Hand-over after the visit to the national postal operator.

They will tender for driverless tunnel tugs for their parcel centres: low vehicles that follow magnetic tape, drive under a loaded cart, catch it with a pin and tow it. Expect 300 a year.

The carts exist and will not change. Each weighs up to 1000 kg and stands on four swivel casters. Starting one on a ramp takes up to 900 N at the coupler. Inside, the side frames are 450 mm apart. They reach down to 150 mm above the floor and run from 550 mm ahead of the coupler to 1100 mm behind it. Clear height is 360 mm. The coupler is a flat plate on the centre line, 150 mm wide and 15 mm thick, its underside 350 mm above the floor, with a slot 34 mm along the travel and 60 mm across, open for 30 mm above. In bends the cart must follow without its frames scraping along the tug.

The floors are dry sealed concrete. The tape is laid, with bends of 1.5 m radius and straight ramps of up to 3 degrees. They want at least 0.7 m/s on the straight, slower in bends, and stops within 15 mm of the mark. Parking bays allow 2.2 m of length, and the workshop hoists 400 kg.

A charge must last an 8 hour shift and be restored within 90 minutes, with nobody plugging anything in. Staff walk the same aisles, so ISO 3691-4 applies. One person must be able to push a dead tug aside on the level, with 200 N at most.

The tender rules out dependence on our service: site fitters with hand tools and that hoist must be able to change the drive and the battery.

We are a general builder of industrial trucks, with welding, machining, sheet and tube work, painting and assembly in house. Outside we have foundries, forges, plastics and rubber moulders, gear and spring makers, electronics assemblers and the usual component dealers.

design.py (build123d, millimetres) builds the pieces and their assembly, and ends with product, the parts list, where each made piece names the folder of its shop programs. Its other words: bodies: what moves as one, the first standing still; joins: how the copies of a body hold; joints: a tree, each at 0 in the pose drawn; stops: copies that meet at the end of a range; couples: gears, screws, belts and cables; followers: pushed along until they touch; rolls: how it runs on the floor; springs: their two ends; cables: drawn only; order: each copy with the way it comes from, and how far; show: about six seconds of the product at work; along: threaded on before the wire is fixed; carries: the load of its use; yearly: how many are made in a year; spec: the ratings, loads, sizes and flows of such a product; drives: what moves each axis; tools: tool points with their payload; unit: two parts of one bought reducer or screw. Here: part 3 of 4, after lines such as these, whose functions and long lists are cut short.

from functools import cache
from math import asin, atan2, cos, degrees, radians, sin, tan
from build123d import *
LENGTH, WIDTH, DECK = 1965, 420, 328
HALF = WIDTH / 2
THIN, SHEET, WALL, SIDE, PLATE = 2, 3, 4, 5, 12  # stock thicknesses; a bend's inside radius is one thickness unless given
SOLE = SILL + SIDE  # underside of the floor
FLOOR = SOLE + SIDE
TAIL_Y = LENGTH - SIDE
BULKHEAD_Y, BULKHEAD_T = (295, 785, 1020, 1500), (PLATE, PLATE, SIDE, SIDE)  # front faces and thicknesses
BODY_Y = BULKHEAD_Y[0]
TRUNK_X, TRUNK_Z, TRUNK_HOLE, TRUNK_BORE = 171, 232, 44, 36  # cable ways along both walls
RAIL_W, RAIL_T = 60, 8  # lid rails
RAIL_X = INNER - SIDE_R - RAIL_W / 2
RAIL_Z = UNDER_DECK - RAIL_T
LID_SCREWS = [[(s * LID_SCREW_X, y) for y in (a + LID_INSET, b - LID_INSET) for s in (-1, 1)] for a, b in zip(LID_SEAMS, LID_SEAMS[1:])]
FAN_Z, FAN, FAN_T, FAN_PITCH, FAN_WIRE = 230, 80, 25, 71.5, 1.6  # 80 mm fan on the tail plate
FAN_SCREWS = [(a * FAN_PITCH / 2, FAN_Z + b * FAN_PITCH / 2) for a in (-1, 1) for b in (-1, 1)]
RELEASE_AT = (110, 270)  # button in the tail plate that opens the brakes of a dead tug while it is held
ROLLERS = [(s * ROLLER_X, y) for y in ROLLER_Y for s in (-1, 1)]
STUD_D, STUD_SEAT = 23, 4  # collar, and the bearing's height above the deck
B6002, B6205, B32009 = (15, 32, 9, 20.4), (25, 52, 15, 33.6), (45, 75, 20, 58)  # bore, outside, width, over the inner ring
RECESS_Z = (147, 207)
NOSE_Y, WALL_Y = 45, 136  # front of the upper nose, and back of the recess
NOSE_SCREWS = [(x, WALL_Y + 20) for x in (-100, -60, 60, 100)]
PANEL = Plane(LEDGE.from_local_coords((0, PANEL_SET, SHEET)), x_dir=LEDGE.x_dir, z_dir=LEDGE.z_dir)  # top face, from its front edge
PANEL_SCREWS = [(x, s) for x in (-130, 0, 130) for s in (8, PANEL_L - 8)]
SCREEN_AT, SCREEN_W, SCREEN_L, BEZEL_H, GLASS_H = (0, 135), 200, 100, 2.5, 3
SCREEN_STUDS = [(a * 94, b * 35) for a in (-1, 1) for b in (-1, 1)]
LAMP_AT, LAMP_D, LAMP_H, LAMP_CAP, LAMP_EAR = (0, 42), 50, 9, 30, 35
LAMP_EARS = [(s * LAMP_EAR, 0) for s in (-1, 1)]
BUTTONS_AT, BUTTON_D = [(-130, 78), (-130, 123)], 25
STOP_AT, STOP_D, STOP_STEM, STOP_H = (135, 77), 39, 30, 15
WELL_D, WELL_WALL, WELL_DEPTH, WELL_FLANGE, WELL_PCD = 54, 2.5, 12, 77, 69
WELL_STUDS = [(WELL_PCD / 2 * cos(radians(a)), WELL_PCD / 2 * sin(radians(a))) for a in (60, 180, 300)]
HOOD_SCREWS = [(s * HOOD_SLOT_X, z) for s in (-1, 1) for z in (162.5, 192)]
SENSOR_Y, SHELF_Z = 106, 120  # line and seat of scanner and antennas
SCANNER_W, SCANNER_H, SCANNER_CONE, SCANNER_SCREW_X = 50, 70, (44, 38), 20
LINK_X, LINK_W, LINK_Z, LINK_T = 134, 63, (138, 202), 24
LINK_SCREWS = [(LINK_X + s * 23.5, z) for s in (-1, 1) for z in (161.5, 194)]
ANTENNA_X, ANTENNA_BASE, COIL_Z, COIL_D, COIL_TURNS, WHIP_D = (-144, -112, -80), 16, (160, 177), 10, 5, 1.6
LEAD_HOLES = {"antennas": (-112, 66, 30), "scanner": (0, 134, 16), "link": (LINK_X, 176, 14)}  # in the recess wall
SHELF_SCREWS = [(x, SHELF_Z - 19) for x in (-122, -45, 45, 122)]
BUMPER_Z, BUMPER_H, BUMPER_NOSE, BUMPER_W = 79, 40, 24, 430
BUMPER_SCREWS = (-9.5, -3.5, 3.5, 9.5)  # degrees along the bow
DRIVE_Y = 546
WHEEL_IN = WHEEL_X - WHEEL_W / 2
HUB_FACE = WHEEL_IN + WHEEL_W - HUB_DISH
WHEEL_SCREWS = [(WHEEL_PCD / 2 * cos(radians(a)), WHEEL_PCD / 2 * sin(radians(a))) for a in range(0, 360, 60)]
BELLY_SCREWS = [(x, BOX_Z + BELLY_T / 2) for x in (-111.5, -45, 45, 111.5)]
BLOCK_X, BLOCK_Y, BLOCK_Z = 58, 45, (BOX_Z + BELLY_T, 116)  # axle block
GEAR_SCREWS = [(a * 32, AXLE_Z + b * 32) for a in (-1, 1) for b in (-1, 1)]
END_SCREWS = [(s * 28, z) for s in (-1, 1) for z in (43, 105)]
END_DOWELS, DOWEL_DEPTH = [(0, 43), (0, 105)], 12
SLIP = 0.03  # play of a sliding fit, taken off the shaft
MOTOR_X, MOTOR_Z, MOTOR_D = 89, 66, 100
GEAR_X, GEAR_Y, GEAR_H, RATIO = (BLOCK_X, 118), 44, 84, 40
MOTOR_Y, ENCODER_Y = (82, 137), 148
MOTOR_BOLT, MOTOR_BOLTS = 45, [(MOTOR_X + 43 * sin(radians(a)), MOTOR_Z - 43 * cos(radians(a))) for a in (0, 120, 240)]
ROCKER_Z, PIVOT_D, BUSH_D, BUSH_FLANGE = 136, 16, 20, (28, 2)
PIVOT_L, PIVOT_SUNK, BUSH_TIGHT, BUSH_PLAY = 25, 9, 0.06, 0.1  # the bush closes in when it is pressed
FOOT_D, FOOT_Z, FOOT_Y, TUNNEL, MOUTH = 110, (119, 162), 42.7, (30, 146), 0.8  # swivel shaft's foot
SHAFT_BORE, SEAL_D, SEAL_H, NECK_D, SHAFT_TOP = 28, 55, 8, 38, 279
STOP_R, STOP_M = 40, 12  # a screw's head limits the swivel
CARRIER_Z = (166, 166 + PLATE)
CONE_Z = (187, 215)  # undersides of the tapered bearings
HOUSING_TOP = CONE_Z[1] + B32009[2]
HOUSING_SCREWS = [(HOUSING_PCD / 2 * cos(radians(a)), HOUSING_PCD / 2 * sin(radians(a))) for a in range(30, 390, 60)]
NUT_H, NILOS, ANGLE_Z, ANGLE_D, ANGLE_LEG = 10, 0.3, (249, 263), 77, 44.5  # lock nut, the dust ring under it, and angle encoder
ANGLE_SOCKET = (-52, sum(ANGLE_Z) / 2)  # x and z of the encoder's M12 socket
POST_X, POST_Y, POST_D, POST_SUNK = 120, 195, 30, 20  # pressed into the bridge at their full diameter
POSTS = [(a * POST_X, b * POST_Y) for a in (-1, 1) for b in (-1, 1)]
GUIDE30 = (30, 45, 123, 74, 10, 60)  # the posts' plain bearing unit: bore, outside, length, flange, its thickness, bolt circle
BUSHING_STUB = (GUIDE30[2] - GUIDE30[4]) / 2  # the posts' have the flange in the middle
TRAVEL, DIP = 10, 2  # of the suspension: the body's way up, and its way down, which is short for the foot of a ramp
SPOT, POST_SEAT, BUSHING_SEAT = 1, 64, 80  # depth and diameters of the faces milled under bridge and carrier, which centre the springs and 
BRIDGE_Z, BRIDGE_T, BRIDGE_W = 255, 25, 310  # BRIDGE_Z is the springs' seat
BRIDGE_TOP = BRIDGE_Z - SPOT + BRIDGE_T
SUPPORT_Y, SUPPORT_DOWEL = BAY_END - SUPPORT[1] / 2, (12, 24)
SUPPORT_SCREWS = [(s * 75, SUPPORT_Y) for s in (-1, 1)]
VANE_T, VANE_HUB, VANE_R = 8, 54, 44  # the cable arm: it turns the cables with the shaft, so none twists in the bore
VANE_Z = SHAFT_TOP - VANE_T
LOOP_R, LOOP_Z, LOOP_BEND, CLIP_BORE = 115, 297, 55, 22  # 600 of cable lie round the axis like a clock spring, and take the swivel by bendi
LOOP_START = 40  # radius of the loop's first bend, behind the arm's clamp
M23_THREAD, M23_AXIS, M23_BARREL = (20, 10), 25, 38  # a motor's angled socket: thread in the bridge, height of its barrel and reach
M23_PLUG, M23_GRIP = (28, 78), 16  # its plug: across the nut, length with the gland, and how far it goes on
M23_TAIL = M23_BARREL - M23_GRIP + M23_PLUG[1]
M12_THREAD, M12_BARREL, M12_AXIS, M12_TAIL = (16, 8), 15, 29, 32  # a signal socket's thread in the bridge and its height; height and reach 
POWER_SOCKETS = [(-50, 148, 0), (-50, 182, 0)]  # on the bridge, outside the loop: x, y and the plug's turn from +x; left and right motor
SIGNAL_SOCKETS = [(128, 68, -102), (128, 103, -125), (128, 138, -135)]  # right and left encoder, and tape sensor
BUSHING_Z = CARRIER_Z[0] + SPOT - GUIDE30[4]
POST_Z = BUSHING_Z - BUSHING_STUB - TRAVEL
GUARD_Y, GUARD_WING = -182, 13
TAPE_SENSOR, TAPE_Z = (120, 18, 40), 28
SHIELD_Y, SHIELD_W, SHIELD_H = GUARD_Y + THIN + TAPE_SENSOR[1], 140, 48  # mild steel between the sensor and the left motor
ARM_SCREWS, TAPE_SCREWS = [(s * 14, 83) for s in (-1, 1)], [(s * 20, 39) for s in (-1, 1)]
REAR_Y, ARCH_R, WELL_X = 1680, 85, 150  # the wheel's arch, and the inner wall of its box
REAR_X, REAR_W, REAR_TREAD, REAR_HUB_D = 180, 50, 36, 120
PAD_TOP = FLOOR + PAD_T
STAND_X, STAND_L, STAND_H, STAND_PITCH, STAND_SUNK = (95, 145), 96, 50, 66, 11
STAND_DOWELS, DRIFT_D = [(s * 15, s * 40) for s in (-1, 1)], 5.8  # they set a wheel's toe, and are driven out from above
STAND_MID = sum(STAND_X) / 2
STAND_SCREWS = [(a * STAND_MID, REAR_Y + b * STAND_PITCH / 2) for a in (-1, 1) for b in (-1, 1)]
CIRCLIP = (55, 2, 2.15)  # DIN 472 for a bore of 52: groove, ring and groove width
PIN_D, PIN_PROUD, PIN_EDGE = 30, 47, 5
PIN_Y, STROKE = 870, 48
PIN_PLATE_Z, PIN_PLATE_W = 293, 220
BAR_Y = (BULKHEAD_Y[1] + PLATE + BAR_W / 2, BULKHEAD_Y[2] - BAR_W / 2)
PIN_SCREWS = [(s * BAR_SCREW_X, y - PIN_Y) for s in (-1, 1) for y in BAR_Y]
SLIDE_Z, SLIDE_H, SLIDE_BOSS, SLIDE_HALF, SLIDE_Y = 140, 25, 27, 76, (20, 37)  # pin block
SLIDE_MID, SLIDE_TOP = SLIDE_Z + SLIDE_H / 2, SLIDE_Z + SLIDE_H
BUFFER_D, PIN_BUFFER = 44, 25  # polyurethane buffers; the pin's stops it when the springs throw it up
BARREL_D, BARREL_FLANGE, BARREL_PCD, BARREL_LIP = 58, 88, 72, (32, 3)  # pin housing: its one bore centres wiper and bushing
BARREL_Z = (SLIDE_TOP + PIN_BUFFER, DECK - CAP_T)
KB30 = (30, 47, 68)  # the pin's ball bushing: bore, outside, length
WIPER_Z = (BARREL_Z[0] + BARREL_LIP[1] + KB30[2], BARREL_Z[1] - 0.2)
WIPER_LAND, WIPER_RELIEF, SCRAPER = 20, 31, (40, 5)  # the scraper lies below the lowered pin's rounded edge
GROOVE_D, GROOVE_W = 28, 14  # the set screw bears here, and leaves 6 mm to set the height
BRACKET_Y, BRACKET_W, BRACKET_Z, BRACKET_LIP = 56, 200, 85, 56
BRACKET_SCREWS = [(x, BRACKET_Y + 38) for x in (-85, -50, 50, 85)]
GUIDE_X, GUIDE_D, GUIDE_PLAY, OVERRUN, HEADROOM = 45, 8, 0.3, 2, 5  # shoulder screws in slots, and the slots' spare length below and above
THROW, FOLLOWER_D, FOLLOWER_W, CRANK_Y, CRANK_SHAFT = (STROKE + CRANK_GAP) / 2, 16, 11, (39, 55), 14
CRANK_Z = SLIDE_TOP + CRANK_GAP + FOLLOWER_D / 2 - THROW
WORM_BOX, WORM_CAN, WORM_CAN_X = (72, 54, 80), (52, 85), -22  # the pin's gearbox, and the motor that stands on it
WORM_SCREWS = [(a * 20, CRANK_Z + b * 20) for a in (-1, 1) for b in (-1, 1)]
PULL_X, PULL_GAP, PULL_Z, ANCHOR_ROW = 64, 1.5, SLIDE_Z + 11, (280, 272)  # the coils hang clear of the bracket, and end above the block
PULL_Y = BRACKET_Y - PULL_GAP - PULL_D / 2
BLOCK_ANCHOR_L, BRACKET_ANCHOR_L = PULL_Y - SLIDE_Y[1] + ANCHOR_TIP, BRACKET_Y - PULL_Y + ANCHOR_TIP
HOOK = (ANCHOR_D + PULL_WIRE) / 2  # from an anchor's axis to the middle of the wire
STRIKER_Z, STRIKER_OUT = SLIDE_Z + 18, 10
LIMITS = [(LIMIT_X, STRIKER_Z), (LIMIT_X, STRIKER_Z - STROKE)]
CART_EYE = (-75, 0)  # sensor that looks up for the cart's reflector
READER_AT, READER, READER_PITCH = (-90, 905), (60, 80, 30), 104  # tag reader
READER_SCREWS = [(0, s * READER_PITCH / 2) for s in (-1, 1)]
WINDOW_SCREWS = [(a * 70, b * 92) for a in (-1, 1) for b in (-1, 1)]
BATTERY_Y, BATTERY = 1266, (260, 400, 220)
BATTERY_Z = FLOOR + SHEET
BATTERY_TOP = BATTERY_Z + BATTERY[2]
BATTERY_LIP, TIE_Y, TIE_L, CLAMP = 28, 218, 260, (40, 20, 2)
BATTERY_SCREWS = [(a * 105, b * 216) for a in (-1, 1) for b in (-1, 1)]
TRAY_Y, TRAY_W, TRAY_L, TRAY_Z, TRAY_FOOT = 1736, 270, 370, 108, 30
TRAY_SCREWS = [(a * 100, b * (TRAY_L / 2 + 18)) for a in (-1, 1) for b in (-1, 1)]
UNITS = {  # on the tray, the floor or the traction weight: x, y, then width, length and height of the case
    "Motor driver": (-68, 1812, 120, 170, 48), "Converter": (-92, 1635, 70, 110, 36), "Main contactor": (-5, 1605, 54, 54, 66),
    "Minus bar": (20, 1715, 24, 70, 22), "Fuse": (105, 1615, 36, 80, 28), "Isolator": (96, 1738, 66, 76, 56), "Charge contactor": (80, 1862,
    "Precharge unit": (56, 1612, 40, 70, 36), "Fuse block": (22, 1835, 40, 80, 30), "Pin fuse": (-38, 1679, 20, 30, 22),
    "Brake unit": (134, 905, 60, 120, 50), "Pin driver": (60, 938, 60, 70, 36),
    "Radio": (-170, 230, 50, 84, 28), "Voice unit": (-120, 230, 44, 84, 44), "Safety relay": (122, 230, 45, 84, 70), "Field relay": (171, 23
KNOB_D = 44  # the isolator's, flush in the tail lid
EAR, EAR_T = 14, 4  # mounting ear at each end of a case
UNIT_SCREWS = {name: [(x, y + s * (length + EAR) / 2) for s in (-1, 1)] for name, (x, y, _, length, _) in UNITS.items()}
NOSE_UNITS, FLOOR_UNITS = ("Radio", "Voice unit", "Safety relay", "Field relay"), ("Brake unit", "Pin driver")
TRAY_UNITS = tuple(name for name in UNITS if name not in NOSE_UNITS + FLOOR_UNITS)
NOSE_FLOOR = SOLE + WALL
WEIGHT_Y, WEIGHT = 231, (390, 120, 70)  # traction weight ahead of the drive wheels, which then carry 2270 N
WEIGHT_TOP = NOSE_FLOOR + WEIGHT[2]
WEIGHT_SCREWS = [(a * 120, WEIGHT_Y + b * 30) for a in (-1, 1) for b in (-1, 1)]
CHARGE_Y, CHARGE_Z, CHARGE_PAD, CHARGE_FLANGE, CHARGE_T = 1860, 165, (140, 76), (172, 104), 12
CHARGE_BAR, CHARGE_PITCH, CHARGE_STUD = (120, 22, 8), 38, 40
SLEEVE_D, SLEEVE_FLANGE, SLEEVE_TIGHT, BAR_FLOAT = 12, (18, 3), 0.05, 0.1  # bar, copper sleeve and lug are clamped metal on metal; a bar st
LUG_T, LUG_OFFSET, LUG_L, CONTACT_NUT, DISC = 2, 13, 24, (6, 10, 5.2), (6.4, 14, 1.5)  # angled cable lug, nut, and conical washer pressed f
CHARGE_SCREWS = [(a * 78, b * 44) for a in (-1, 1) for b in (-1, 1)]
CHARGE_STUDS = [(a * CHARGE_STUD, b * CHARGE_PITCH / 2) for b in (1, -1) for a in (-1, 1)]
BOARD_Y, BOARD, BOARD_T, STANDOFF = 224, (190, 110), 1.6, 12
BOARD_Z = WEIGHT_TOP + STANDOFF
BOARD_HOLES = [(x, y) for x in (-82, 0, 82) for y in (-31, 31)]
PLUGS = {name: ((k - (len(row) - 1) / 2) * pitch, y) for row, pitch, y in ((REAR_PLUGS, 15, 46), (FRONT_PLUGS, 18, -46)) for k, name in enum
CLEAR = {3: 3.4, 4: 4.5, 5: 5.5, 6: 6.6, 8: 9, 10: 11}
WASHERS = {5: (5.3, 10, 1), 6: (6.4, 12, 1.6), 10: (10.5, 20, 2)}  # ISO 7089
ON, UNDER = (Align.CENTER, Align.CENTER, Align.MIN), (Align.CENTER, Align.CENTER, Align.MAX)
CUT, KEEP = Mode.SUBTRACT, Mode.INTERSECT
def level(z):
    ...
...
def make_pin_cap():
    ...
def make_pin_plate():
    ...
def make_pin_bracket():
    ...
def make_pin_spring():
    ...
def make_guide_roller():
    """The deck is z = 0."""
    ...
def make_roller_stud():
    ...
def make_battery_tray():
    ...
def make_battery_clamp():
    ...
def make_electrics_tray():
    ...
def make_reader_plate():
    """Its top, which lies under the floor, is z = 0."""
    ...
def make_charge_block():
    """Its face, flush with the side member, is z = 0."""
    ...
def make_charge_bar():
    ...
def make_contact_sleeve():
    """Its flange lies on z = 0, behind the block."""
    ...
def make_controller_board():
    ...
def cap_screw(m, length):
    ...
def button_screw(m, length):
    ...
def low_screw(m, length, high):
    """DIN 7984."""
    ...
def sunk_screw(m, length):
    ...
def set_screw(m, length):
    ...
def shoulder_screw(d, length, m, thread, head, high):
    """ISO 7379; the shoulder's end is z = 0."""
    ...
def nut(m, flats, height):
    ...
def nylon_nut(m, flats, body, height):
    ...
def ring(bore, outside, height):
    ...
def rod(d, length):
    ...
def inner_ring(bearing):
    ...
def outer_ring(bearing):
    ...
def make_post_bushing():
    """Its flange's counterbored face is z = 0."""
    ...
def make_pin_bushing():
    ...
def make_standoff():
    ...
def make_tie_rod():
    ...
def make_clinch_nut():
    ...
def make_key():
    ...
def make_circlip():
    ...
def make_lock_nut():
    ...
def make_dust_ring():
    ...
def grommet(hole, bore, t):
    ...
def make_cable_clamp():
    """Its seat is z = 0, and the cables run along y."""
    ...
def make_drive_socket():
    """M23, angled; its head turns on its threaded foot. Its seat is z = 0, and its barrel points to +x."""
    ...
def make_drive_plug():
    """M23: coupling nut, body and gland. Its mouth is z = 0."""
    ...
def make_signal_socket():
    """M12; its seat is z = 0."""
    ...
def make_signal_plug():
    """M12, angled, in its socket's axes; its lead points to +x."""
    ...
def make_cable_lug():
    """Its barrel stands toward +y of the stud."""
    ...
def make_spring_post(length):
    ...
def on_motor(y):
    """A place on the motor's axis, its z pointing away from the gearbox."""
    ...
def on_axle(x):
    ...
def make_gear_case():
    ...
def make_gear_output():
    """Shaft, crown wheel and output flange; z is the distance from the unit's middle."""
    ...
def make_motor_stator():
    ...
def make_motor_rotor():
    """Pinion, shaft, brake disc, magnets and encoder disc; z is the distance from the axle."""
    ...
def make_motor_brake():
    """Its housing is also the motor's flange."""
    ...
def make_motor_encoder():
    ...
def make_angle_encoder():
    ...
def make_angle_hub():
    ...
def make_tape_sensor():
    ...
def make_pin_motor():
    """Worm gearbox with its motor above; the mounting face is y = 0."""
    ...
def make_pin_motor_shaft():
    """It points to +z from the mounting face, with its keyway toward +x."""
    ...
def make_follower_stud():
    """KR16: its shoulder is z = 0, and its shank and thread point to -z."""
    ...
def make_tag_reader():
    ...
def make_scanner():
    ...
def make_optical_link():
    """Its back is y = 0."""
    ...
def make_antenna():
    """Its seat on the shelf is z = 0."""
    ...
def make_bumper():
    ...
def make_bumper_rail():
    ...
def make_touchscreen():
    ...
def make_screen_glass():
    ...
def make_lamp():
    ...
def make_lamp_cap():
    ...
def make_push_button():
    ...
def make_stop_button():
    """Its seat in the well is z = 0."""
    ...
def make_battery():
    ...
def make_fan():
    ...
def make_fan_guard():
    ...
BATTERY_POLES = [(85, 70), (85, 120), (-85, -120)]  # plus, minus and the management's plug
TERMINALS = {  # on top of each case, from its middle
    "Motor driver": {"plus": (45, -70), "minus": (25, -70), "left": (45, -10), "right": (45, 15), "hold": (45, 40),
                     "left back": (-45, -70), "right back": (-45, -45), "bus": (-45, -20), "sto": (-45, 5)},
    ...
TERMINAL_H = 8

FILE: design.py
@cache
def cased(name):
    """An electrical unit with an ear at each end and its terminals on top."""
    _, _, w, length, h = UNITS[name]
    with BuildPart() as part:
        extrude(rounded(level(0), min(w, 40), length + 2 * EAR, 3), EAR_T)
        if "contactor" in name:
            Cylinder(w / 2, h, align=ON)
        else:
            extrude(rounded(level(0), w, length, 3), h)
        if name in ("Motor driver", "Converter"):  # cooling fins
            extrude(rounded(level(h), 4, length / 2 - 5, 0, *[(x, length / 6 * (name != "Converter")) for x in range(-24, 25, 8)]), -12, mode=CUT)
        if name == "Isolator":  # its extension shaft, and the knob with its two finger pockets
            top = DECK - TRAY_Z
            turned((0, h), (13, h), (13, h + 10), (4, h + 10), (4, top - 24), (KNOB_D / 2, top - 18), (KNOB_D / 2, top, -0.5), (0, top))
            holes([Pos(0, 0, top)], KNOB_D - 4, 14)
            extrude(rounded(level(top - 14), KNOB_D - 3, 8, 0), 14)
        if name == "Voice unit":
            holes([Pos(0, -10, h)], 36, 3)
        bosses(seats(level(h), TERMINALS[name].values()), 12, TERMINAL_H)
        holes(seats(level(EAR_T), [(0, s * (length + EAR) / 2) for s in (-1, 1)]), CLEAR[4], EAR_T)
    return part.part


# ================================================================ assembly
UNIT, PIN = Pos(0, DRIVE_Y, 0), Pos(0, PIN_Y, 0)
HANDS = [Rot(0, 0, 180), Rot(0, 0, 0)]  # left and right: the same pieces, turned round
DRIVES = [UNIT * hand for hand in HANDS]
AXLES = [side * on_axle(0)[0] for side in DRIVES]
REARS = [Pos(0, REAR_Y, 0) * hand for hand in HANDS]
STUBS = [side * on_axle(0)[0] for side in REARS]
DECK_SPOTS = seats(level(DECK), ROLLERS)
CHARGER = seats(along(HALF), [(CHARGE_Y, CHARGE_Z)])[0]
CRANK = PIN * seats(across(CRANK_Y[1]), [(0, CRANK_Z)])[0]
FOLLOWER = CRANK * Pos(0, THROW, CRANK_Y[1] - CRANK_Y[0])
FLIP = Rot(180, 0, 0)
WORM_SHAFT = PIN * seats(across(BRACKET_Y + SIDE), [(0, CRANK_Z)])[0]
POWER_SEATS, SIGNAL_SEATS = ([UNIT * Pos(x, y, BRIDGE_TOP) * Rot(0, 0, turn) for x, y, turn in spots] for spots in (POWER_SOCKETS, SIGNAL_SOCKETS))
READER_SEAT = Pos(*READER_AT, SOLE)
CONTACTS = [CHARGER * at for at in seats(level(-SIDE - CHARGE_T), CHARGE_STUDS, True)]  # behind the charge block
LIVE = {1: 0, 2: 180}  # the studs that take the plus and the minus lug, and each lug's turn
LUGS = [CONTACTS[k] * Pos(0, 0, SLEEVE_FLANGE[1]) * Rot(0, 0, turn) for k, turn in LIVE.items()]
DISCS = [at * Pos(0, 0, SLEEVE_FLANGE[1] + LUG_T * (k in LIVE)) for k, at in enumerate(CONTACTS)]
BUFFER_L = BRIDGE_Z - BUSHING_Z - GUIDE30[4] - BUSHING_STUB - DIP
TIE_TOP = BATTERY_TOP + CLAMP[1]
GROMMETS = [at for y in BULKHEAD_Y for at in seats(across(y), [(s * TRUNK_X, TRUNK_Z) for s in (-1, 1)])]
LIMIT_Y, LIMIT_L, EYE_Z, EYE_L = SLIDE_Y[1] - 1, 45, DECK - 2, 50


def unit_at(name):
    return Pos(*UNITS[name][:2], WEIGHT_TOP if name in NOSE_UNITS else FLOOR if name in FLOOR_UNITS else TRAY_Z)


def unit_screws(names):
    return [Pos(x, y, unit_at(name).position.Z + EAR_T) for name in names for x, y in UNIT_SCREWS[name]]


def on_panel(spots, depth=0, flip=False):
    return seats(PANEL.offset(-depth), spots, flip)


def copies(piece, places, frames=(Location(),)):
    return [frame * at * piece for frame in frames for at in places]


if __name__ == "__main__":
    signal_socket, signal_plug = make_signal_socket(), make_signal_plug()
    assembly = Compound(children=[
        # frame
        Pos(0, 0, SOLE) * make_floor_plate(),  # Floor plate-1
        Pos(-HALF, 0, 0) * make_left_side(),  # Left side-1
        Pos(HALF, 0, 0) * make_right_side(),  # Right side-1
        Pos(0, BODY_Y, 0) * make_front_bulkhead(),  # Front bulkhead-1
        Pos(0, BULKHEAD_Y[1], 0) * make_splash_bulkhead(),  # Splash bulkhead-1
        *copies(make_bulkhead(), [Pos(0, y, 0) for y in BULKHEAD_Y[2:]]),  # Bulkhead
        Pos(0, TAIL_Y, 0) * make_tail_plate(),  # Tail plate-1
        *copies(make_lid_rail(), [Pos(s * RAIL_X, 0, RAIL_Z + RAIL_T / 2) * Rot(0, 180 * (s < 0), 0) for s in (-1, 1)]),  # Lid rail
        *copies(make_bridge_ledge(), [Pos(0, 0, BRIDGE_TOP)], DRIVES),  # Bridge ledge
        Pos(0, REAR_Y, FLOOR) * make_axle_pad(),  # Axle pad-1
        *copies(make_cross_bar(), [Pos(0, y, PIN_PLATE_Z) for y in BAR_Y]),  # Cross bar
        Location() * make_recess_wall(),  # Recess wall-1
        *copies(make_wheel_wall(), [Pos(WELL_X, 0, 0)], REARS),  # Wheel wall
        *copies(make_wheel_box(), [Pos(WELL_X, 0, 0)], REARS),  # Wheel box
        *copies(grommet(TRUNK_HOLE, TRUNK_BORE, PLATE), GROMMETS[:4]),  # Grommet
        *copies(grommet(TRUNK_HOLE, TRUNK_BORE, SIDE), GROMMETS[4:]),  # Rear grommet
        *copies(grommet(LEAD_HOLES["antennas"][2], 24, WALL), seats(across(WALL_Y), [LEAD_HOLES["antennas"][:2]])),  # Antenna grommet
        *copies(grommet(LEAD_HOLES["scanner"][2], 11, WALL), seats(across(WALL_Y), [LEAD_HOLES["scanner"][:2]])),  # Scanner grommet
        *copies(make_clinch_nut(), seats(level(RECESS_Z[1] - WALL), NOSE_SCREWS, True)),  # Wall nut
        # lids and rollers
        Pos(0, 0, DECK) * make_drive_lid(),  # Drive lid-1
        Pos(0, 0, DECK) * make_pin_lid(),  # Pin lid-1
        Pos(0, 0, DECK) * make_battery_lid(),  # Battery lid-1
        Pos(0, 0, DECK) * make_tail_lid(),  # Tail lid-1
        *copies(sunk_screw(5, 12), seats(level(DECK), sum(LID_SCREWS, []))),  # Lid screw
        *copies(make_roller_stud(), DECK_SPOTS),  # Roller stud
        *copies(make_guide_roller(), DECK_SPOTS),  # Guide roller
        *copies(inner_ring(B6002), [Pos(0, 0, STUD_SEAT)], DECK_SPOTS),  # Roller bearing inner
        *copies(outer_ring(B6002), [Pos(0, 0, STUD_SEAT)], DECK_SPOTS),  # Roller bearing outer
        *copies(ring(8.4, 18, 1.5), [Pos(0, 0, STUD_SEAT + B6002[2])], DECK_SPOTS),  # Roller washer
        *copies(low_screw(8, 30, 5), [Pos(0, 0, STUD_SEAT + B6002[2] + 1.5)], DECK_SPOTS),  # Roller screw
        # upper nose
        Location() * make_nose_band(),  # Nose band-1
        Location() * make_nose_top(),  # Nose top-1
        Pos(0, 0, RECESS_Z[1]) * make_nose_base(),  # Nose base-1
        *copies(ring(*WASHERS[5]), seats(level(RECESS_Z[1] + SHEET), NOSE_SCREWS)),  # Nose washer
        *copies(cap_screw(5, 12), seats(level(RECESS_Z[1] + SHEET + WASHERS[5][2]), NOSE_SCREWS)),  # Nose screw
        PANEL.location * make_control_plate(),  # Control plate-1
        *copies(sunk_screw(3, 6), on_panel(PANEL_SCREWS)),  # Panel screw
        *copies(make_touchscreen(), on_panel([SCREEN_AT])),  # Touchscreen
        *copies(make_screen_glass(), on_panel([SCREEN_AT])),  # Screen glass
        *copies(nut(3, 5.5, 2.4), on_panel(shifted(SCREEN_STUDS, SCREEN_AT), SHEET, True)),  # Screen nut
        *copies(make_lamp(), on_panel([LAMP_AT])),  # Lamp
        *copies(make_lamp_cap(), on_panel([LAMP_AT])),  # Lamp cap
        *copies(sunk_screw(3, 12), on_panel(shifted(LAMP_EARS, LAMP_AT))),  # Lamp screw
        *copies(nut(3, 5.5, 2.4), on_panel(shifted(LAMP_EARS, LAMP_AT), SHEET + EAR_T, True)),  # Lamp nut
        *copies(make_push_button(), on_panel(BUTTONS_AT)),  # Push button
        *copies(nut(22, 25, 3), on_panel(BUTTONS_AT, SHEET, True)),  # Button nut
        *copies(make_stop_well(), on_panel([STOP_AT], SHEET)),  # Stop well
        *copies(rod(3, 10), on_panel(shifted(WELL_STUDS, STOP_AT), 0, True)),  # Well stud
        *copies(nut(3, 5.5, 2.4), on_panel(shifted(WELL_STUDS, STOP_AT), 2 * SHEET, True)),  # Well nut
        *copies(make_stop_button(), on_panel([STOP_AT], SHEET + WELL_DEPTH)),  # Stop button
        *copies(nut(22, 25, 3), on_panel([STOP_AT], 2 * SHEET + WELL_DEPTH, True)),  # Stop nut
        # recess and lower nose
        Location() * make_skirt(),  # Skirt-1
        Pos(0, 0, RECESS_Z[0]) * make_skirt_cover(),  # Skirt cover-1
        Pos(0, 0, SHELF_Z) * make_skirt_shelf(),  # Skirt shelf-1
        *copies(make_clinch_nut(), seats(across(WALL_Y - SHEET), SHELF_SCREWS)),  # Shelf nut
        *copies(cap_screw(5, 10), seats(across(WALL_Y + WALL), SHELF_SCREWS, True)),  # Shelf screw
        Location() * make_bumper(),  # Bumper-1
        Location() * make_bumper_rail(),  # Bumper rail-1
        *copies(cap_screw(4, 8), [on_bow(a, BUMPER_Z, THIN) * FLIP for a in BUMPER_SCREWS]),  # Bumper screw
        Pos(0, SENSOR_Y, SHELF_Z) * make_scanner(),  # Scanner-1
        *copies(cap_screw(3, 8), seats(level(SHELF_Z - SHEET), [(s * SCANNER_SCREW_X, SENSOR_Y) for s in (-1, 1)], True)),  # Scanner screw
        Pos(0, WALL_Y, 0) * make_scanner_hood(),  # Scanner hood-1
        Pos(0, WALL_Y, 0) * make_hood_sill(),  # Hood sill-1
        *copies(button_screw(4, 6), seats(across(WALL_Y - THIN), HOOD_SCREWS)),  # Hood screw
        *copies(make_antenna(), [Pos(x, SENSOR_Y, SHELF_Z) for x in ANTENNA_X]),  # Antenna
        *copies(nut(8, 13, 6.8), [Pos(x, SENSOR_Y, SHELF_Z - SHEET) * FLIP for x in ANTENNA_X]),  # Antenna nut
        Pos(LINK_X, WALL_Y, 0) * make_optical_link(),  # Optical link-1
        *copies(cap_screw(4, 25), seats(across(WALL_Y - LINK_T + 4.5), LINK_SCREWS)),  # Link screw
        # controls in the nose
        Pos(0, WEIGHT_Y, NOSE_FLOOR) * make_traction_weight(),  # Traction weight-1
        *copies(button_screw(8, 16), seats(level(SOLE), WEIGHT_SCREWS, True)),  # Weight screw
        *copies(make_standoff(), seats(level(WEIGHT_TOP), shifted(BOARD_HOLES, (0, BOARD_Y)))),  # Standoff
        Pos(0, BOARD_Y, BOARD_Z) * make_controller_board(),  # Controller board-1
        *copies(cap_screw(3, 6), seats(level(BOARD_Z + BOARD_T), shifted(BOARD_HOLES, (0, BOARD_Y)))),  # Board screw
        unit_at("Radio") * cased("Radio"),  # Radio-1
        unit_at("Safety relay") * cased("Safety relay"),  # Safety relay-1
        unit_at("Field relay") * cased("Field relay"),  # Field relay-1
        unit_at("Voice unit") * cased("Voice unit"),  # Voice unit-1
        *copies(cap_screw(4, 10), unit_screws(NOSE_UNITS)),  # Nose unit screw
        # bridge
        UNIT * Pos(0, 0, BRIDGE_Z - SPOT) * make_bridge(),  # Bridge-1
        *copies(rod(*SUPPORT_DOWEL), [Pos(0, SUPPORT_Y, BRIDGE_TOP + PLATE - SUPPORT_DOWEL[1])], DRIVES),  # Bridge dowel
        *copies(ring(*WASHERS[10]), seats(level(BRIDGE_TOP + PLATE), SUPPORT_SCREWS), DRIVES),  # Bridge washer
        *copies(cap_screw(10, 30), seats(level(BRIDGE_TOP + PLATE + WASHERS[10][2]), SUPPORT_SCREWS), DRIVES),  # Bridge screw
        *copies(make_cable_clamp(), [Pos(LOOP_R, 0, BRIDGE_TOP), Pos(0, VANE_R, SHAFT_TOP)], [UNIT]),  # Cable clamp
        *copies(make_drive_socket(), POWER_SEATS),  # Drive socket
        *copies(make_drive_plug(), seats(along(M23_BARREL - M23_GRIP), [(0, M23_AXIS)]), POWER_SEATS),  # Drive plug
        *copies(signal_socket, SIGNAL_SEATS[:2]),  # Feedback socket
        *copies(signal_plug, SIGNAL_SEATS[:2]),  # Feedback plug
        *copies(signal_socket, SIGNAL_SEATS[2:]),  # Tape socket
        *copies(signal_plug, SIGNAL_SEATS[2:]),  # Tape plug
        # suspension
        *copies(make_post(), seats(level(BRIDGE_Z), POSTS), [UNIT]),  # Post
        *copies(ring(POST_D - 0.6, BUFFER_D, BUFFER_L), seats(level(BRIDGE_Z - BUFFER_L), POSTS), [UNIT]),  # Buffer
        *copies(make_rebound_washer(), seats(level(POST_Z), POSTS, True), [UNIT]),  # Rebound washer
        *copies(cap_screw(8, 20), seats(level(BRIDGE_TOP), POSTS) + seats(level(POST_Z - SIDE), POSTS, True), [UNIT]),  # Post screw
        *copies(make_suspension_spring(), seats(level(CARRIER_Z[1]), POSTS), [UNIT]),  # Suspension spring
        UNIT * Pos(0, 0, CARRIER_Z[0]) * make_carrier(),  # Carrier-1
        *copies(make_post_bushing(), seats(level(BUSHING_Z), POSTS, True), [UNIT]),  # Post bushing
        *copies(cap_screw(6, 12), [at for post in POSTS for at in seats(level(BUSHING_Z + 6), bolt_circle(GUIDE30[5], post), True)], [UNIT]),  # Bushing screw
        # swivel
        UNIT * make_swivel_housing(),  # Swivel housing-1
        *copies(cap_screw(8, 22), seats(level(CARRIER_Z[1] + PLATE), HOUSING_SCREWS), [UNIT]),  # Housing screw
        *copies(inner_ring(B32009), [Pos(0, 0, z) for z in CONE_Z], [UNIT]),  # Swivel bearing inner
        *copies(outer_ring(B32009), [Pos(0, 0, z) for z in CONE_Z], [UNIT]),  # Swivel bearing outer
        UNIT * Pos(0, 0, CARRIER_Z[1] + 0.5) * ring(SEAL_D, B32009[1], SEAL_H),  # Swivel seal-1
        UNIT * make_swivel_shaft(),  # Swivel shaft-1
        UNIT * Pos(STOP_R, 0, FOOT_Z[1]) * cap_screw(STOP_M, 16),  # Stop screw-1
        UNIT * Pos(0, 0, HOUSING_TOP) * make_dust_ring(),  # Dust ring-1
        UNIT * Pos(0, 0, HOUSING_TOP + NILOS) * make_lock_nut(),  # Lock nut-1
        UNIT * make_angle_encoder(),  # Angle encoder-1
        UNIT * make_angle_hub(),  # Angle hub-1
        *copies(cap_screw(4, 25), seats(level(ANGLE_Z[0] + 2), [(0, s * ANGLE_LEG) for s in (-1, 1)]), [UNIT]),  # Encoder screw
        *copies(set_screw(4, 6), seats(along((NECK_D - SLIP) / 2 + 6), [(0, ANGLE_Z[1] + 4)]), [UNIT]),  # Hub set screw
        UNIT * Pos(0, 0, VANE_Z) * make_cable_arm(),  # Cable arm-1
        *copies(set_screw(4, 8), seats(along((NECK_D - SLIP) / 2 + 8), [(0, VANE_Z + VANE_T / 2)]), [UNIT]),  # Arm set screw
        *copies(shoulder_screw(PIVOT_D, PIVOT_L, 12, 18, 24, 11), seats(across(PIVOT_SUNK - FOOT_Y), [(0, ROCKER_Z)]), DRIVES[::-1]),  # Pivot screw
        # drive box
        UNIT * make_axle_block(),  # Axle block-1
        UNIT * make_belly_plate(),  # Belly plate-1
        *copies(make_end_plate(), [Pos(0, -BLOCK_Y - PLATE, 0)], DRIVES[::-1]),  # End plate
        *copies(make_rocker_bush(), seats(across(-BLOCK_Y), [(0, ROCKER_Z)]), DRIVES[::-1]),  # Rocker bush
        *copies(rod(6, 20), seats(across(10 - BLOCK_Y), END_DOWELS), DRIVES[::-1]),  # Dowel
        *copies(cap_screw(8, 25), seats(across(-BLOCK_Y - PLATE), END_SCREWS), DRIVES[::-1]),  # End screw
        *copies(button_screw(4, 20), seats(across(-BLOCK_Y - PLATE), BELLY_SCREWS), DRIVES[::-1]),  # Belly screw
        *copies(make_gear_case(), DRIVES),  # Gear case
        *copies(make_gear_output(), AXLES),  # Gear output
        *copies(make_motor_stator(), DRIVES),  # Motor stator
        *copies(make_motor_rotor(), on_motor(0), DRIVES),  # Motor rotor
        *copies(make_motor_brake(), DRIVES),  # Motor brake
        *copies(make_motor_encoder(), DRIVES),  # Motor encoder
        *copies(cap_screw(4, MOTOR_BOLT), seats(across(MOTOR_Y[1] - 4), MOTOR_BOLTS, True), DRIVES),  # Motor bolt
        *copies(cap_screw(6, 65), seats(along(GEAR_X[1] - 7), GEAR_SCREWS), DRIVES),  # Gear screw
        *copies(make_drive_hub(), [Pos(0, 0, WHEEL_IN)], AXLES),  # Drive hub
        *copies(make_drive_tread(), [Pos(0, 0, WHEEL_IN)], AXLES),  # Drive tread
        *copies(cap_screw(6, 40), seats(level(HUB_FACE), WHEEL_SCREWS), AXLES),  # Wheel screw
        UNIT * make_sensor_arm(),  # Sensor arm-1
        *copies(ring(*WASHERS[5]), seats(across(-BLOCK_Y - PLATE - SIDE), ARM_SCREWS), [UNIT]),  # Arm washer
        *copies(cap_screw(5, 12), seats(across(-BLOCK_Y - PLATE - SIDE - WASHERS[5][2]), ARM_SCREWS), [UNIT]),  # Arm screw
        UNIT * Pos(0, SHIELD_Y, 0) * make_sensor_shield(),  # Sensor shield-1
        UNIT * Pos(0, GUARD_Y + THIN, 0) * make_tape_sensor(),  # Tape sensor-1
        UNIT * Pos(0, GUARD_Y, 0) * make_sensor_guard(),  # Sensor guard-1
        *copies(button_screw(4, 30), seats(across(GUARD_Y), TAPE_SCREWS), [UNIT]),  # Guard screw
        # rear wheels
        *copies(make_axle_stand(), [Pos(STAND_MID, 0, PAD_TOP)], REARS),  # Axle stand
        *copies(rod(6, 20), seats(level(FLOOR), shifted(STAND_DOWELS, (STAND_MID, 0))), REARS),  # Stand dowel
        *copies(cap_screw(10, 50), seats(level(PAD_TOP + STAND_H - STAND_SUNK), STAND_SCREWS)),  # Stand screw
        *copies(make_stub_axle(), STUBS),  # Stub axle
        *copies(inner_ring(B6205), [Pos(0, 0, REAR_X - k * B6205[2]) for k in (0, 1)], STUBS),  # Rear bearing inner
        *copies(outer_ring(B6205), [Pos(0, 0, REAR_X - k * B6205[2]) for k in (0, 1)], STUBS),  # Rear bearing outer
        *copies(make_circlip(), [Pos(0, 0, REAR_X - B6205[2] - CIRCLIP[1])], STUBS),  # Circlip
        *copies(make_rear_hub(), [Pos(0, 0, REAR_X)], STUBS),  # Rear hub
        *copies(make_rear_tread(), [Pos(0, 0, REAR_X)], STUBS),  # Rear tread
        *copies(make_end_washer(), [Pos(0, 0, STAND_X[0]) * FLIP], STUBS),  # Stub washer
        *copies(button_screw(8, 16), [Pos(0, 0, STAND_X[0] - SIDE) * FLIP], STUBS),  # Stub screw
        *copies(make_cover_boss(), [Pos(0, 0, HALF)], STUBS),  # Cover boss
        *copies(make_wheel_cover(), [Pos(0, 0, HALF)], STUBS),  # Wheel cover
        *copies(sunk_screw(8, 25), [Pos(0, 0, HALF)], STUBS),  # Cover screw
        # tow pin unit
        PIN * Pos(0, 0, PIN_PLATE_Z) * make_pin_plate(),  # Pin plate-1
        *copies(cap_screw(8, 25), seats(level(PIN_PLATE_Z + PLATE), PIN_SCREWS), [PIN]),  # Pin plate screw
        PIN * make_pin_housing(),  # Pin housing-1
        PIN * Pos(0, 0, WIPER_Z[0] - KB30[2]) * make_pin_bushing(),  # Pin bushing-1
        PIN * Pos(0, 0, WIPER_Z[0]) * make_wiper(),  # Wiper-1
        PIN * Pos(0, 0, WIPER_Z[1] - SCRAPER[1]) * ring(PIN_D, *SCRAPER),  # Scraper ring-1
        PIN * Pos(0, 0, BARREL_Z[1]) * make_pin_cap(),  # Pin cap-1

        *copies(sunk_screw(6, 35), seats(level(DECK), bolt_circle(BARREL_PCD)), [PIN]),  # Wiper screw
        PIN * make_pin_bracket(),  # Pin bracket-1
        *copies(ring(*WASHERS[6]), seats(level(PIN_PLATE_Z - SIDE), BRACKET_SCREWS, True), [PIN]),  # Bracket washer
        *copies(cap_screw(6, 16), seats(level(PIN_PLATE_Z - SIDE - WASHERS[6][2]), BRACKET_SCREWS, True), [PIN]),  # Bracket screw
        PIN * Pos(0, BRACKET_Y + SIDE, 0) * make_pin_motor(),  # Pin motor-1
        WORM_SHAFT * make_pin_motor_shaft(),  # Pin motor shaft-1
        CRANK * Pos(0, 0, (CRANK_Y[1] - CRANK_Y[0]) / 2) * make_key(),  # Key-1
        *copies(sunk_screw(4, 12), seats(across(BRACKET_Y), WORM_SCREWS), [PIN]),  # Pin motor screw
        CRANK * make_crank(),  # Crank-1
        *copies(set_screw(5, 10), seats(across(-(CRANK_SHAFT - SLIP) / 2 - 10), [(0, (CRANK_Y[1] - CRANK_Y[0]) / 2)]), [CRANK]),  # Crank set screw
        FOLLOWER * make_follower_stud(),  # Follower stud-1
        FOLLOWER * Pos(0, 0, 2) * ring(8.04, FOLLOWER_D, FOLLOWER_W),  # Follower roller-1
        PIN * Pos(0, 0, SLIDE_Z) * make_tow_pin(),  # Tow pin-1
        PIN * Pos(0, 0, SLIDE_Z) * make_pin_block(),  # Pin block-1
        PIN * Pos(0, 0, SLIDE_TOP) * ring(PIN_D - 0.6, BUFFER_D, PIN_BUFFER),  # Pin buffer-1
        *copies(set_screw(8, 12), seats(across(-GROOVE_D / 2 - 12), [(0, SLIDE_MID)]), [PIN]),  # Pin set screw
        *copies(shoulder_screw(GUIDE_D, 25, 6, 11, 13, 5.5), seats(across(SLIDE_Y[1]), [(s * GUIDE_X, SLIDE_MID) for s in (-1, 1)], True), [PIN]),  # Guide screw
        *copies(cap_screw(6, 20), seats(along(SLIDE_HALF + STRIKER_OUT), [(sum(SLIDE_Y) / 2, STRIKER_Z)]), [PIN]),  # Striker
        *copies(nut(6, 10, 3), seats(along(SLIDE_HALF), [(sum(SLIDE_Y) / 2, STRIKER_Z)]), [PIN]),  # Striker nut
        *copies(make_spring_post(BLOCK_ANCHOR_L), seats(across(SLIDE_Y[1]), [(s * PULL_X, PULL_Z) for s in (-1, 1)], True), [PIN]),  # Block anchor
        *copies(make_spring_post(BRACKET_ANCHOR_L), seats(across(BRACKET_Y), [(s * PULL_X, ANCHOR_ROW[0]) for s in (-1, 1)]), [PIN]),  # Bracket anchor
        *copies(make_pin_spring(), [Pos(s * PULL_X, PULL_Y, PULL_Z - HOOK) for s in (-1, 1)], [PIN]),  # Pin spring
        *copies(rod(8, LIMIT_L), seats(across(LIMIT_Y), LIMITS, True), [PIN]),  # Limit switch
        *copies(nut(8, 13, 4), seats(across(BRACKET_Y + SIDE), LIMITS, True), [PIN]),  # Limit nut
        PIN * Pos(*CART_EYE, EYE_Z - EYE_L) * rod(18, EYE_L),  # Cart sensor-1
        PIN * Pos(*CART_EYE, PIN_PLATE_Z + PLATE) * nut(18, 24, 4),  # Sensor nut-1
        READER_SEAT * make_reader_plate(),  # Reader plate-1
        *copies(sunk_screw(5, 10), seats(level(-SIDE), WINDOW_SCREWS, True), [READER_SEAT]),  # Window screw
        READER_SEAT * make_tag_reader(),  # Tag reader-1
        *copies(sunk_screw(4, 16), seats(level(-SIDE), READER_SCREWS, True), [READER_SEAT]),  # Reader screw
        *copies(nylon_nut(4, 7, 3.2, 5), seats(level(EAR_T), READER_SCREWS), [READER_SEAT]),  # Reader nut
        unit_at("Brake unit") * cased("Brake unit"),  # Brake unit-1
        *copies(cap_screw(4, 8), unit_screws(["Brake unit"])),  # Brake unit screw
        unit_at("Pin driver") * cased("Pin driver"),  # Pin driver-1
        *copies(cap_screw(4, 8), unit_screws(["Pin driver"])),  # Pin driver screw
        # battery
        Pos(0, BATTERY_Y, FLOOR) * make_battery_tray(),  # Battery tray-1
        *copies(cap_screw(6, 8), seats(level(BATTERY_Z), shifted(BATTERY_SCREWS, (0, BATTERY_Y)))),  # Battery tray screw
        Pos(0, BATTERY_Y, BATTERY_Z) * make_battery(),  # Battery-1
        Pos(0, BATTERY_Y, BATTERY_TOP + CLAMP[1] / 2) * make_battery_clamp(),  # Battery clamp-1
        *copies(make_tie_rod(), [Pos(0, BATTERY_Y + s * TIE_Y, SOLE + TIE_L) for s in (-1, 1)]),  # Tie rod
        *copies(nut(8, 13, 6.8), [Pos(0, BATTERY_Y + s * TIE_Y, FLOOR) for s in (-1, 1)]),  # Rod nut
        *copies(nylon_nut(8, 13, 6.8, 9.2), [Pos(0, BATTERY_Y + s * TIE_Y, TIE_TOP) for s in (-1, 1)]),  # Tie nut
        # power electrics
        Pos(0, TRAY_Y, 0) * make_electrics_tray(),  # Electrics tray-1
        *copies(cap_screw(6, 8), seats(level(FLOOR + SHEET), shifted(TRAY_SCREWS, (0, TRAY_Y)))),  # Tray screw
        unit_at("Motor driver") * cased("Motor driver"),  # Motor driver-1
        unit_at("Converter") * cased("Converter"),  # Converter-1
        unit_at("Main contactor") * cased("Main contactor"),  # Main contactor-1
        unit_at("Charge contactor") * cased("Charge contactor"),  # Charge contactor-1
        unit_at("Minus bar") * cased("Minus bar"),  # Minus bar-1
        unit_at("Fuse") * cased("Fuse"),  # Fuse-1
        unit_at("Isolator") * cased("Isolator"),  # Isolator-1
        unit_at("Precharge unit") * cased("Precharge unit"),  # Precharge unit-1
        unit_at("Fuse block") * cased("Fuse block"),  # Fuse block-1
        unit_at("Pin fuse") * cased("Pin fuse"),  # Pin fuse-1
        *copies(cap_screw(4, 8), unit_screws(TRAY_UNITS)),  # Unit screw
        *copies(make_fan(), seats(across(TAIL_Y - FAN_T), [(0, FAN_Z)], True)),  # Fan
        *copies(make_fan_guard(), seats(across(TAIL_Y - FAN_T), [(0, FAN_Z)])),  # Fan guard
        *copies(sunk_screw(4, 40), seats(across(LENGTH), FAN_SCREWS, True)),  # Fan screw
        *copies(nylon_nut(4, 7, 3.2, 5), seats(across(TAIL_Y - FAN_T - FAN_WIRE), FAN_SCREWS)),  # Fan nut
        *copies(make_push_button(), seats(across(LENGTH), [RELEASE_AT], True)),  # Release button
        *copies(nut(22, 25, 3), seats(across(TAIL_Y), [RELEASE_AT])),  # Release nut
        CHARGER * make_charge_block(),  # Charge block-1
        *copies(make_charge_bar(), [Pos(0, s * CHARGE_PITCH / 2) for s in (1, -1)], [CHARGER]),  # Charge bar
        *copies(sunk_screw(6, 35), seats(level(0), CHARGE_STUDS), [CHARGER]),  # Contact screw
        *copies(make_contact_sleeve(), CONTACTS),  # Contact sleeve
        *copies(make_cable_lug(), LUGS),  # Cable lug
        *copies(ring(*DISC), DISCS),  # Contact washer
        *copies(nut(*CONTACT_NUT), [Pos(0, 0, DISC[2])], DISCS),  # Contact nut
        *copies(sunk_screw(5, 25), seats(level(0), CHARGE_SCREWS), [CHARGER]),  # Charge block screw
        *copies(ring(*WASHERS[5]), seats(level(-SIDE - CHARGE_T), CHARGE_SCREWS, True), [CHARGER]),  # Charge block washer
        *copies(nylon_nut(5, 8, 4.7, 6.2), seats(level(-SIDE - CHARGE_T - WASHERS[5][2]), CHARGE_SCREWS, True), [CHARGER]),  # Charge block nut
    ])


# ================================================================ harness
def lead(d, finish, *way):
    """A cable through corners, each rounded to 3.2 diameters or to its fourth number.

    A name among them is the body that carries the next ones; round "free" corners the cable finds its own way.
    """
    body, corners = "frame", []
    for item in way:
        if isinstance(item, str):
            body = item
        else:
            corners.append((body, Vector(*item[:3]), item[3] if len(item) > 3 else 3.2 * d))
    ways = [(b[1] - a[1]).normalized() for a, b in zip(corners, corners[1:])]
    through = [(*corners[0][:2], ways[0])]
    for (body, at, radius), before, after in zip(corners[1:], ways, ways[1:]):
        reach = radius * tan(radians(before.get_angle(after)) / 2)
        through += [(body, at - before * reach, before), (body, at + after * reach, after)] if reach > 0.1 else [(body, at, after)]
    through.append((*corners[-1][:2], ways[-1]))
    return {"d": d, "finish": finish, "through": [[body, [round(v, 2) for v in at], [round(v, 4) for v in way]] for body, at, way in through if body != "free"]}


def terminal(name, which):
    return tuple((unit_at(name) * Pos(*TERMINALS[name][which], UNITS[name][4] + TERMINAL_H)).position)


def plug(name):
    return (PLUGS[name][0], BOARD_Y + PLUGS[name][1], BOARD_Z + BOARD_T)


def above(at, z):
    return (at[0], at[1], z)


def hop(a, b, z):
    return [a, above(a, z), above(b, z), b]


SIGNAL_LANES = {"tape": (1.5, 1), "swivel": (0.5, 1), "cart": (-0.5, 1), "battery": (-1.5, 1), "pin up": (1.5, 0), "pin down": (0.5, 0), "sto": (-0.5, 0), "mirror": (-1.5, 0),
                "crank": (1.5, -1), "reader": (0.5, -1), "driver": (-0.5, -1), "right back": (0.5, 2), "left back": (-0.5, 2)}
POWER_LANES = {"left": (-1, 1), "right": (0, 1), "coil": (1, 1), "pin driver": (-1, 0), "minus": (-1, 0), "brake": (0, 0), "plus": (0, 0), "supply": (1, 0),
               "left brake": (-1.2, -1), "right brake": (-0.8, -1), "button": (-1, -1), "hold": (0, -1), "charge": (1, -1), "pin plus": (0.2, -1.6), "pin minus": (-0.2, -1.6)}
LANES = {name: (s * TRUNK_X + pitch * a, TRUNK_Z + pitch * b) for s, pitch, lanes in ((-1, 7, SIGNAL_LANES), (1, 9, POWER_LANES)) for name, (a, b) in lanes.items()}
PLUG_Z = BOARD_Z + 60  # the leads drop to the controller from here


def lane(name, y, z=None):
    return (LANES[name][0], y, LANES[name][1] if z is None else z)


def to_plug(name):
    """Forward along a lane and down to the controller."""
    end = plug(name)
    return [lane(name, end[1]), above(end, PLUG_Z), end]


def from_lane(name, end):
    """Out of a lane and down to a terminal."""
    return [lane(name, end[1]), above(end, LANES[name][1]), end]


def along_lane(name, start, end):
    return [*from_lane(name, start)[::-1], *from_lane(name, end)]


def up_the_swivel(x, y, low):
    """From the foot's tunnel up the hollow shaft, through the arm's clamp, and round the loop through the bridge's clamp."""
    z, r, bend, first = LOOP_Z - y, LOOP_R + x, LOOP_BEND + x, LOOP_START + x
    out = DRIVE_Y + VANE_R + 8 + first
    return [(x, DRIVE_Y + y, low), "swivel", (x, DRIVE_Y + y, z), (x, out, z, first), "free", (-r, out, z),
            "frame", (-r, DRIVE_Y - r, z, bend), (r, DRIVE_Y - r, z, bend), (r, DRIVE_Y + 12, z)]


def on_seat(seat, x, z):
    return tuple((seat * Pos(x, 0, z)).position)


def to_drive_plug(k, x):
    """On from the clamp, under the signal leads and inside their sockets, then round into a motor's plug."""
    end, x = on_seat(POWER_SEATS[k], M23_TAIL, M23_AXIS), LOOP_R - 11 + x
    return [(x, DRIVE_Y + 50, LOOP_Z - 5), (x, end[1] - 45, LOOP_Z - 5), (x, *end[1:]), end]


def to_signal_plug(k):
    return [on_seat(SIGNAL_SEATS[k], M12_TAIL + out, M12_AXIS) for out in (9, 0)]


def from_drive_socket(k, name):
    """Down through the bridge, and ahead of the spring to a lane."""
    start, y, z = on_seat(POWER_SEATS[k], 0, -M23_THREAD[1]), DRIVE_Y + POWER_SOCKETS[0][1] + 9 * k, LANES[name][1]
    return [start, above(start, z), (60, y, z), lane(name, y)]


def from_signal_socket(k, name):
    """Straight down until it is clear of the bridge, then across to a lane."""
    start = on_seat(SIGNAL_SEATS[k], 0, -M12_THREAD[1])
    return [start, above(start, min(TRUNK_Z, LANES[name][1])), lane(name, start[1])]


def from_motor(side, x, y, z):
    return ["drive box", (side * x, DRIVE_Y + side * (MOTOR_Y[0] + 12), z), (side * x, DRIVE_Y + y, z)]


def below_panel(spot, depth):
    """Out of the back of a control, square to the plate."""
    return [tuple(PANEL.from_local_coords((*spot, -depth - k))) for k in (0, 14)]


def down_to(start, end):
    return [*start, (start[-1][0], 200, start[-1][2]), above(end, PLUG_Z - 15), end]


def from_lug(k, end, z):
    start, knee = (tuple((LUGS[k] * Pos(0, LUG_OFFSET, LUG_L + out)).position) for out in (0, 28))
    return [start, *hop(knee, end, z)]


def pole(k):
    return (BATTERY_POLES[k][0], BATTERY_Y + BATTERY_POLES[k][1], BATTERY_TOP + 18)


def over_battery(k, name):
    return [pole(k), above(pole(k), 309), lane(name, pole(k)[1], 309), lane(name, pole(k)[1])]


def from_limit(k, name):
    x, z = LIMITS[k]
    y = PIN_Y + 122 + 8 * k
    return [(x, PIN_Y + LIMIT_Y + LIMIT_L, z), (x, y, z), lane(name, y, z), lane(name, y), *to_plug(name)]


RED, BLACK, ORANGE, GREY, YELLOW = (f"{colour} rubber" for colour in ("red", "black", "orange", "grey", "yellow"))
DRIVER, RELAY, FIELD, PRECHARGE, BRAKES, PIN_DRIVER = "Motor driver", "Safety relay", "Field relay", "Precharge unit", "Brake unit", "Pin driver"
OVER_RELAY, STOP_LEAD = terminal(RELAY, "stop")[2] + 20, below_panel(STOP_AT, SHEET + WELL_DEPTH + 30)
WORM_Y, EYE_Y, SCANNER_LEAD = PIN_Y + BRACKET_Y + SIDE + WORM_BOX[1] / 2, PIN_Y + CART_EYE[1], (SENSOR_Y + SCANNER_W / 2, LEAD_HOLES["scanner"][1])
LEAD_X, LEAD_Z, _ = LEAD_HOLES["antennas"]

# Rails
#   48 V, 70 Ah pack: 100 A fuse, isolator, main contactor, driver; 16 mm2, 55 A at the motors' peak.
#   48 V charge, 70 A: copper bars in the right side, charge contactor, isolator; 16 mm2.
#   48 V controls: the fuse block takes the pack or the charge bars, each through a diode, and feeds converter (7.5 A) and precharge unit (3 A).
#     So a charger on the bars starts the controller, which closes the charge contactor on a flat pack; the pack never makes the bars live through it.
#   48 V pin: from behind the main contactor, a 5 A fuse, pin driver; 1.5 mm2, 3.5 A at most.
#   24 V, 10 A, from the converter: the fan (its 1 A output), and the controller (5 A fuse, 3 A drawn), with all thin leads on five resettable fuses. No other motor hangs on it.
#   5 V and 3.3 V are made on the controller.
# Loads and inputs
#   Each wheel motor: its channel of the driver, through its own M23 plug of 30 A, 4 x 1.5 mm2, 13 A rated and 27 A peak. Its encoder: the driver, by the feedback cable and its M12 plug.
#     The driver reads the swivel encoder and keeps thrust and braking at 80 % of what lifts a rear wheel under 1000 kg; without a reading it takes the last column.
#       swivel, degrees     0    15    25    35    45    60    90
#       thrust, N        1350  1350  1350  1170   820   560   390
#       braking, N       1600  1260   900   700   570   460   390
#     Beyond 25 degrees it runs at 0.2 m/s. On a slope it starts at 0.05 m/s2, which asks a grip of 0.5 of the treads' 0.7.
#   Each brake (24 V, 0.5 A): delayed contacts of both relays, the driver's holding switch, brake unit, two cores of the feedback cable. The driver can close a brake, but not feed it.
#     They are parking brakes: 2 x 1 N m hold 1070 N, and tug and cart on 3 degrees pull 690.
#   Pin motor (48 V, 1.8 A): the pin driver, which starts it softly, limits it to 3.5 A (20 N m), and gives up and reports after 2 s at that limit.
#     The safety relay feeds the driver's run input, and the controller switches it. The motor's two park switches stop the crank at top and bottom, wherever the pin is.
#   Park switches, limit switches, pin driver's fault, cart sensor, push buttons, scanner's warning field, both relays' state: the controller's isolated inputs.
#   Driver, tape sensor, swivel encoder, battery management: CAN. Screen, tag reader, radio, optical link, voice unit: RS-485.
#   Lamp, charge contactor's coil, and the three lines that choose the scanner's fields (free run, curves, under a cart, towing): the controller's switched outputs.
#   Fan: it draws air in at the left side and blows it out at the tail.
# Stop circuit: every stop is of category 1 (IEC 60204-1)
#   Stop button and bumper open the safety relay, the scanner's stop field opens the field relay. Their contacts lie in series, by the chain cable.
#   At once, either relay opens the driver's quick-stop input: the motors brake within the table, in 0.25 m on a level straight and in 0.9 s at most, and the driver closes the brakes at standstill.
#   After 1.2 s, whatever the driver has done, either relay cuts both STO inputs and the brakes' feed.
#   The safety relay also cuts the pin driver's run input at once, and after 1.2 s the main contactor, which feeds both drivers.
#     It resets only by the hand button, and only if the contactor's mirror contact shows it open. The precharge unit then fills the drivers through 22 ohms, and closes the contactor at 90 %.
#   The field relay leaves the contactor in, and resets itself once the field has been clear for 2 s; the controller then warns and drives on.
#   While the release button is held and the safety relay has dropped, the brake unit opens both brakes from its own battery: about 120 N then push a dead tug.
CABLES = [
    lead(8, RED, *over_battery(0, "plus"), *from_lane("plus", terminal("Fuse", "in"))),
    lead(8, BLACK, *over_battery(1, "minus"), *from_lane("minus", terminal("Minus bar", "battery"))),
    lead(8, RED, *hop(terminal("Fuse", "out"), terminal("Isolator", "in"), 205)),
    lead(8, RED, *hop(terminal("Isolator", "out"), terminal("Main contactor", "in"), 212)),
    lead(8, RED, *hop(terminal("Main contactor", "out"), terminal(DRIVER, "plus"), 212)),
    lead(8, BLACK, *hop(terminal("Minus bar", "driver"), terminal(DRIVER, "minus"), 195)),
    lead(8, RED, *hop(terminal("Charge contactor", "out"), terminal("Isolator", "charge"), 212)),
    lead(8, RED, *from_lug(0, terminal("Charge contactor", "in"), 240)),
    lead(8, BLACK, *from_lug(1, terminal("Minus bar", "charge"), 226)),
    lead(8, RED, *hop(terminal("Isolator", "controls"), terminal("Fuse block", "pack"), 202)),
    lead(8, RED, *hop(terminal("Charge contactor", "in"), terminal("Fuse block", "bars"), 210)),
    lead(4, RED, *hop(terminal("Fuse block", "converter"), terminal("Converter", "in"), 184)),
    lead(4, BLACK, *hop(terminal("Minus bar", "converter"), terminal("Converter", "minus"), 176)),
    lead(4, RED, *hop(terminal("Fuse block", "precharge"), terminal(PRECHARGE, "in"), 168)),
    lead(4, RED, *hop(terminal(PRECHARGE, "out"), terminal("Main contactor", "out"), 200)),
    lead(3, RED, *hop(terminal("Main contactor", "out"), terminal("Pin fuse", "in"), 194)),
    lead(3, RED, *along_lane("pin plus", terminal("Pin fuse", "out"), terminal(PIN_DRIVER, "plus"))),
    lead(3, BLACK, *along_lane("pin minus", terminal("Minus bar", "converter"), terminal(PIN_DRIVER, "minus"))),
    lead(3, BLACK, terminal("Converter", "fan"), above(terminal("Converter", "fan"), FAN_Z + 36), (-28, TAIL_Y - 60, FAN_Z + 36), (-28, TAIL_Y - FAN_T, FAN_Z + 36)),
    lead(5, BLACK, *from_lane("supply", terminal("Converter", "out"))[::-1], *to_plug("supply")),
    lead(4, BLACK, *from_lane("charge", terminal("Charge contactor", "coil"))[::-1], *to_plug("charge")),
    lead(5, GREY, *from_lane("driver", terminal(DRIVER, "bus"))[::-1], *to_plug("driver")),
    lead(5, GREY, *over_battery(2, "battery"), *to_plug("battery")),
    # stop circuit and brakes
    lead(7, YELLOW, *hop(terminal(RELAY, "chain"), terminal(FIELD, "chain"), OVER_RELAY + 8)),
    lead(4, YELLOW, *along_lane("coil", terminal(RELAY, "coil"), terminal(PRECHARGE, "enable"))),
    lead(4, YELLOW, *hop(terminal(PRECHARGE, "coil"), terminal("Main contactor", "coil"), 198)),
    lead(4, YELLOW, *along_lane("mirror", terminal(RELAY, "mirror"), terminal("Main contactor", "mirror"))),
    lead(5, YELLOW, *along_lane("sto", terminal(RELAY, "sto"), terminal(DRIVER, "sto"))),
    lead(5, YELLOW, *along_lane("brake", terminal(RELAY, "brake"), terminal(BRAKES, "feed"))),
    lead(4, YELLOW, *along_lane("hold", terminal(BRAKES, "hold"), terminal(DRIVER, "hold"))),
    *[lead(3, YELLOW, *from_signal_socket(k, name), *from_lane(name, terminal(BRAKES, "brakes"))) for k, name in enumerate(("right brake", "left brake"))],
    lead(4, GREY, *from_lane("button", terminal(BRAKES, "button"))[::-1], lane("button", TAIL_Y - 150), (RELEASE_AT[0], TAIL_Y - 60, RELEASE_AT[1]), (RELEASE_AT[0], LENGTH - 30, RELEASE_AT[1])),
    # drive unit, up to its plugs
    *[lead(8, ORANGE, *from_motor(s, MOTOR_X - 8, 5, 123), *up_the_swivel(s * 4.3, 5, 123), *to_drive_plug(k, s * 4.3)) for k, s in enumerate((-1, 1))],
    *[lead(6, GREY, *from_motor(s, MOTOR_X + 8, -2.6, 131), *up_the_swivel(s * 4.5, -2.6, 131), *to_signal_plug(k)) for k, s in enumerate((1, -1))],
    lead(5, GREY, "drive box", (50, DRIVE_Y + GUARD_Y + 11, TAPE_Z + TAPE_SENSOR[2]), (50, DRIVE_Y + GUARD_Y + 11, 137), (72, DRIVE_Y - 90, 137), (72, DRIVE_Y - 8.3, 137), *up_the_swivel(0, -8.3, 137),
         (LOOP_R - 17, DRIVE_Y + 60, BRIDGE_TOP + M12_AXIS), *to_signal_plug(2)),
    # from its sockets
    *[lead(8, ORANGE, *from_drive_socket(k, name), *from_lane(name, terminal(DRIVER, name))) for k, name in enumerate(("left", "right"))],
    *[lead(6, GREY, *from_signal_socket(k, name), *from_lane(name, terminal(DRIVER, name))) for k, name in enumerate(("right back", "left back"))],
    lead(5, GREY, *from_signal_socket(2, "tape"), *to_plug("tape")),
    lead(5, GREY, "carrier", (ANGLE_SOCKET[0], DRIVE_Y, ANGLE_SOCKET[1]), (-66, DRIVE_Y, ANGLE_SOCKET[1]), "frame", (-95, DRIVE_Y, LANES["swivel"][1]), lane("swivel", DRIVE_Y), *to_plug("swivel")),
    # pin bay
    lead(5, BLACK, (WORM_CAN_X + WORM_CAN[0] / 2, WORM_Y, TRUNK_Z), above(terminal(PIN_DRIVER, "motor"), TRUNK_Z), terminal(PIN_DRIVER, "motor")),
    lead(4, GREY, *from_lane("pin driver", terminal(PIN_DRIVER, "run"))[::-1], *to_plug("pin driver")),
    lead(4, GREY, (-WORM_BOX[0] / 2, WORM_Y, CRANK_Z + 25), lane("crank", WORM_Y, CRANK_Z + 25), lane("crank", WORM_Y), *to_plug("crank")),
    lead(4, GREY, *from_limit(0, "pin up")),
    lead(4, GREY, *from_limit(1, "pin down")),
    lead(4, GREY, (CART_EYE[0], EYE_Y, EYE_Z - EYE_L), (CART_EYE[0], EYE_Y, LANES["cart"][1]), lane("cart", EYE_Y), *to_plug("cart")),
    lead(5, GREY, (*READER_AT, SOLE + READER[2]), (*READER_AT, 80), lane("reader", READER_AT[1], 150), lane("reader", READER_AT[1]), *to_plug("reader")),
    # nose
    lead(4, GREY, *down_to(below_panel(BUTTONS_AT[0], 30), plug("start"))),
    lead(4, GREY, *below_panel(BUTTONS_AT[1], 30), above(plug("reset"), PLUG_Z), plug("reset")),
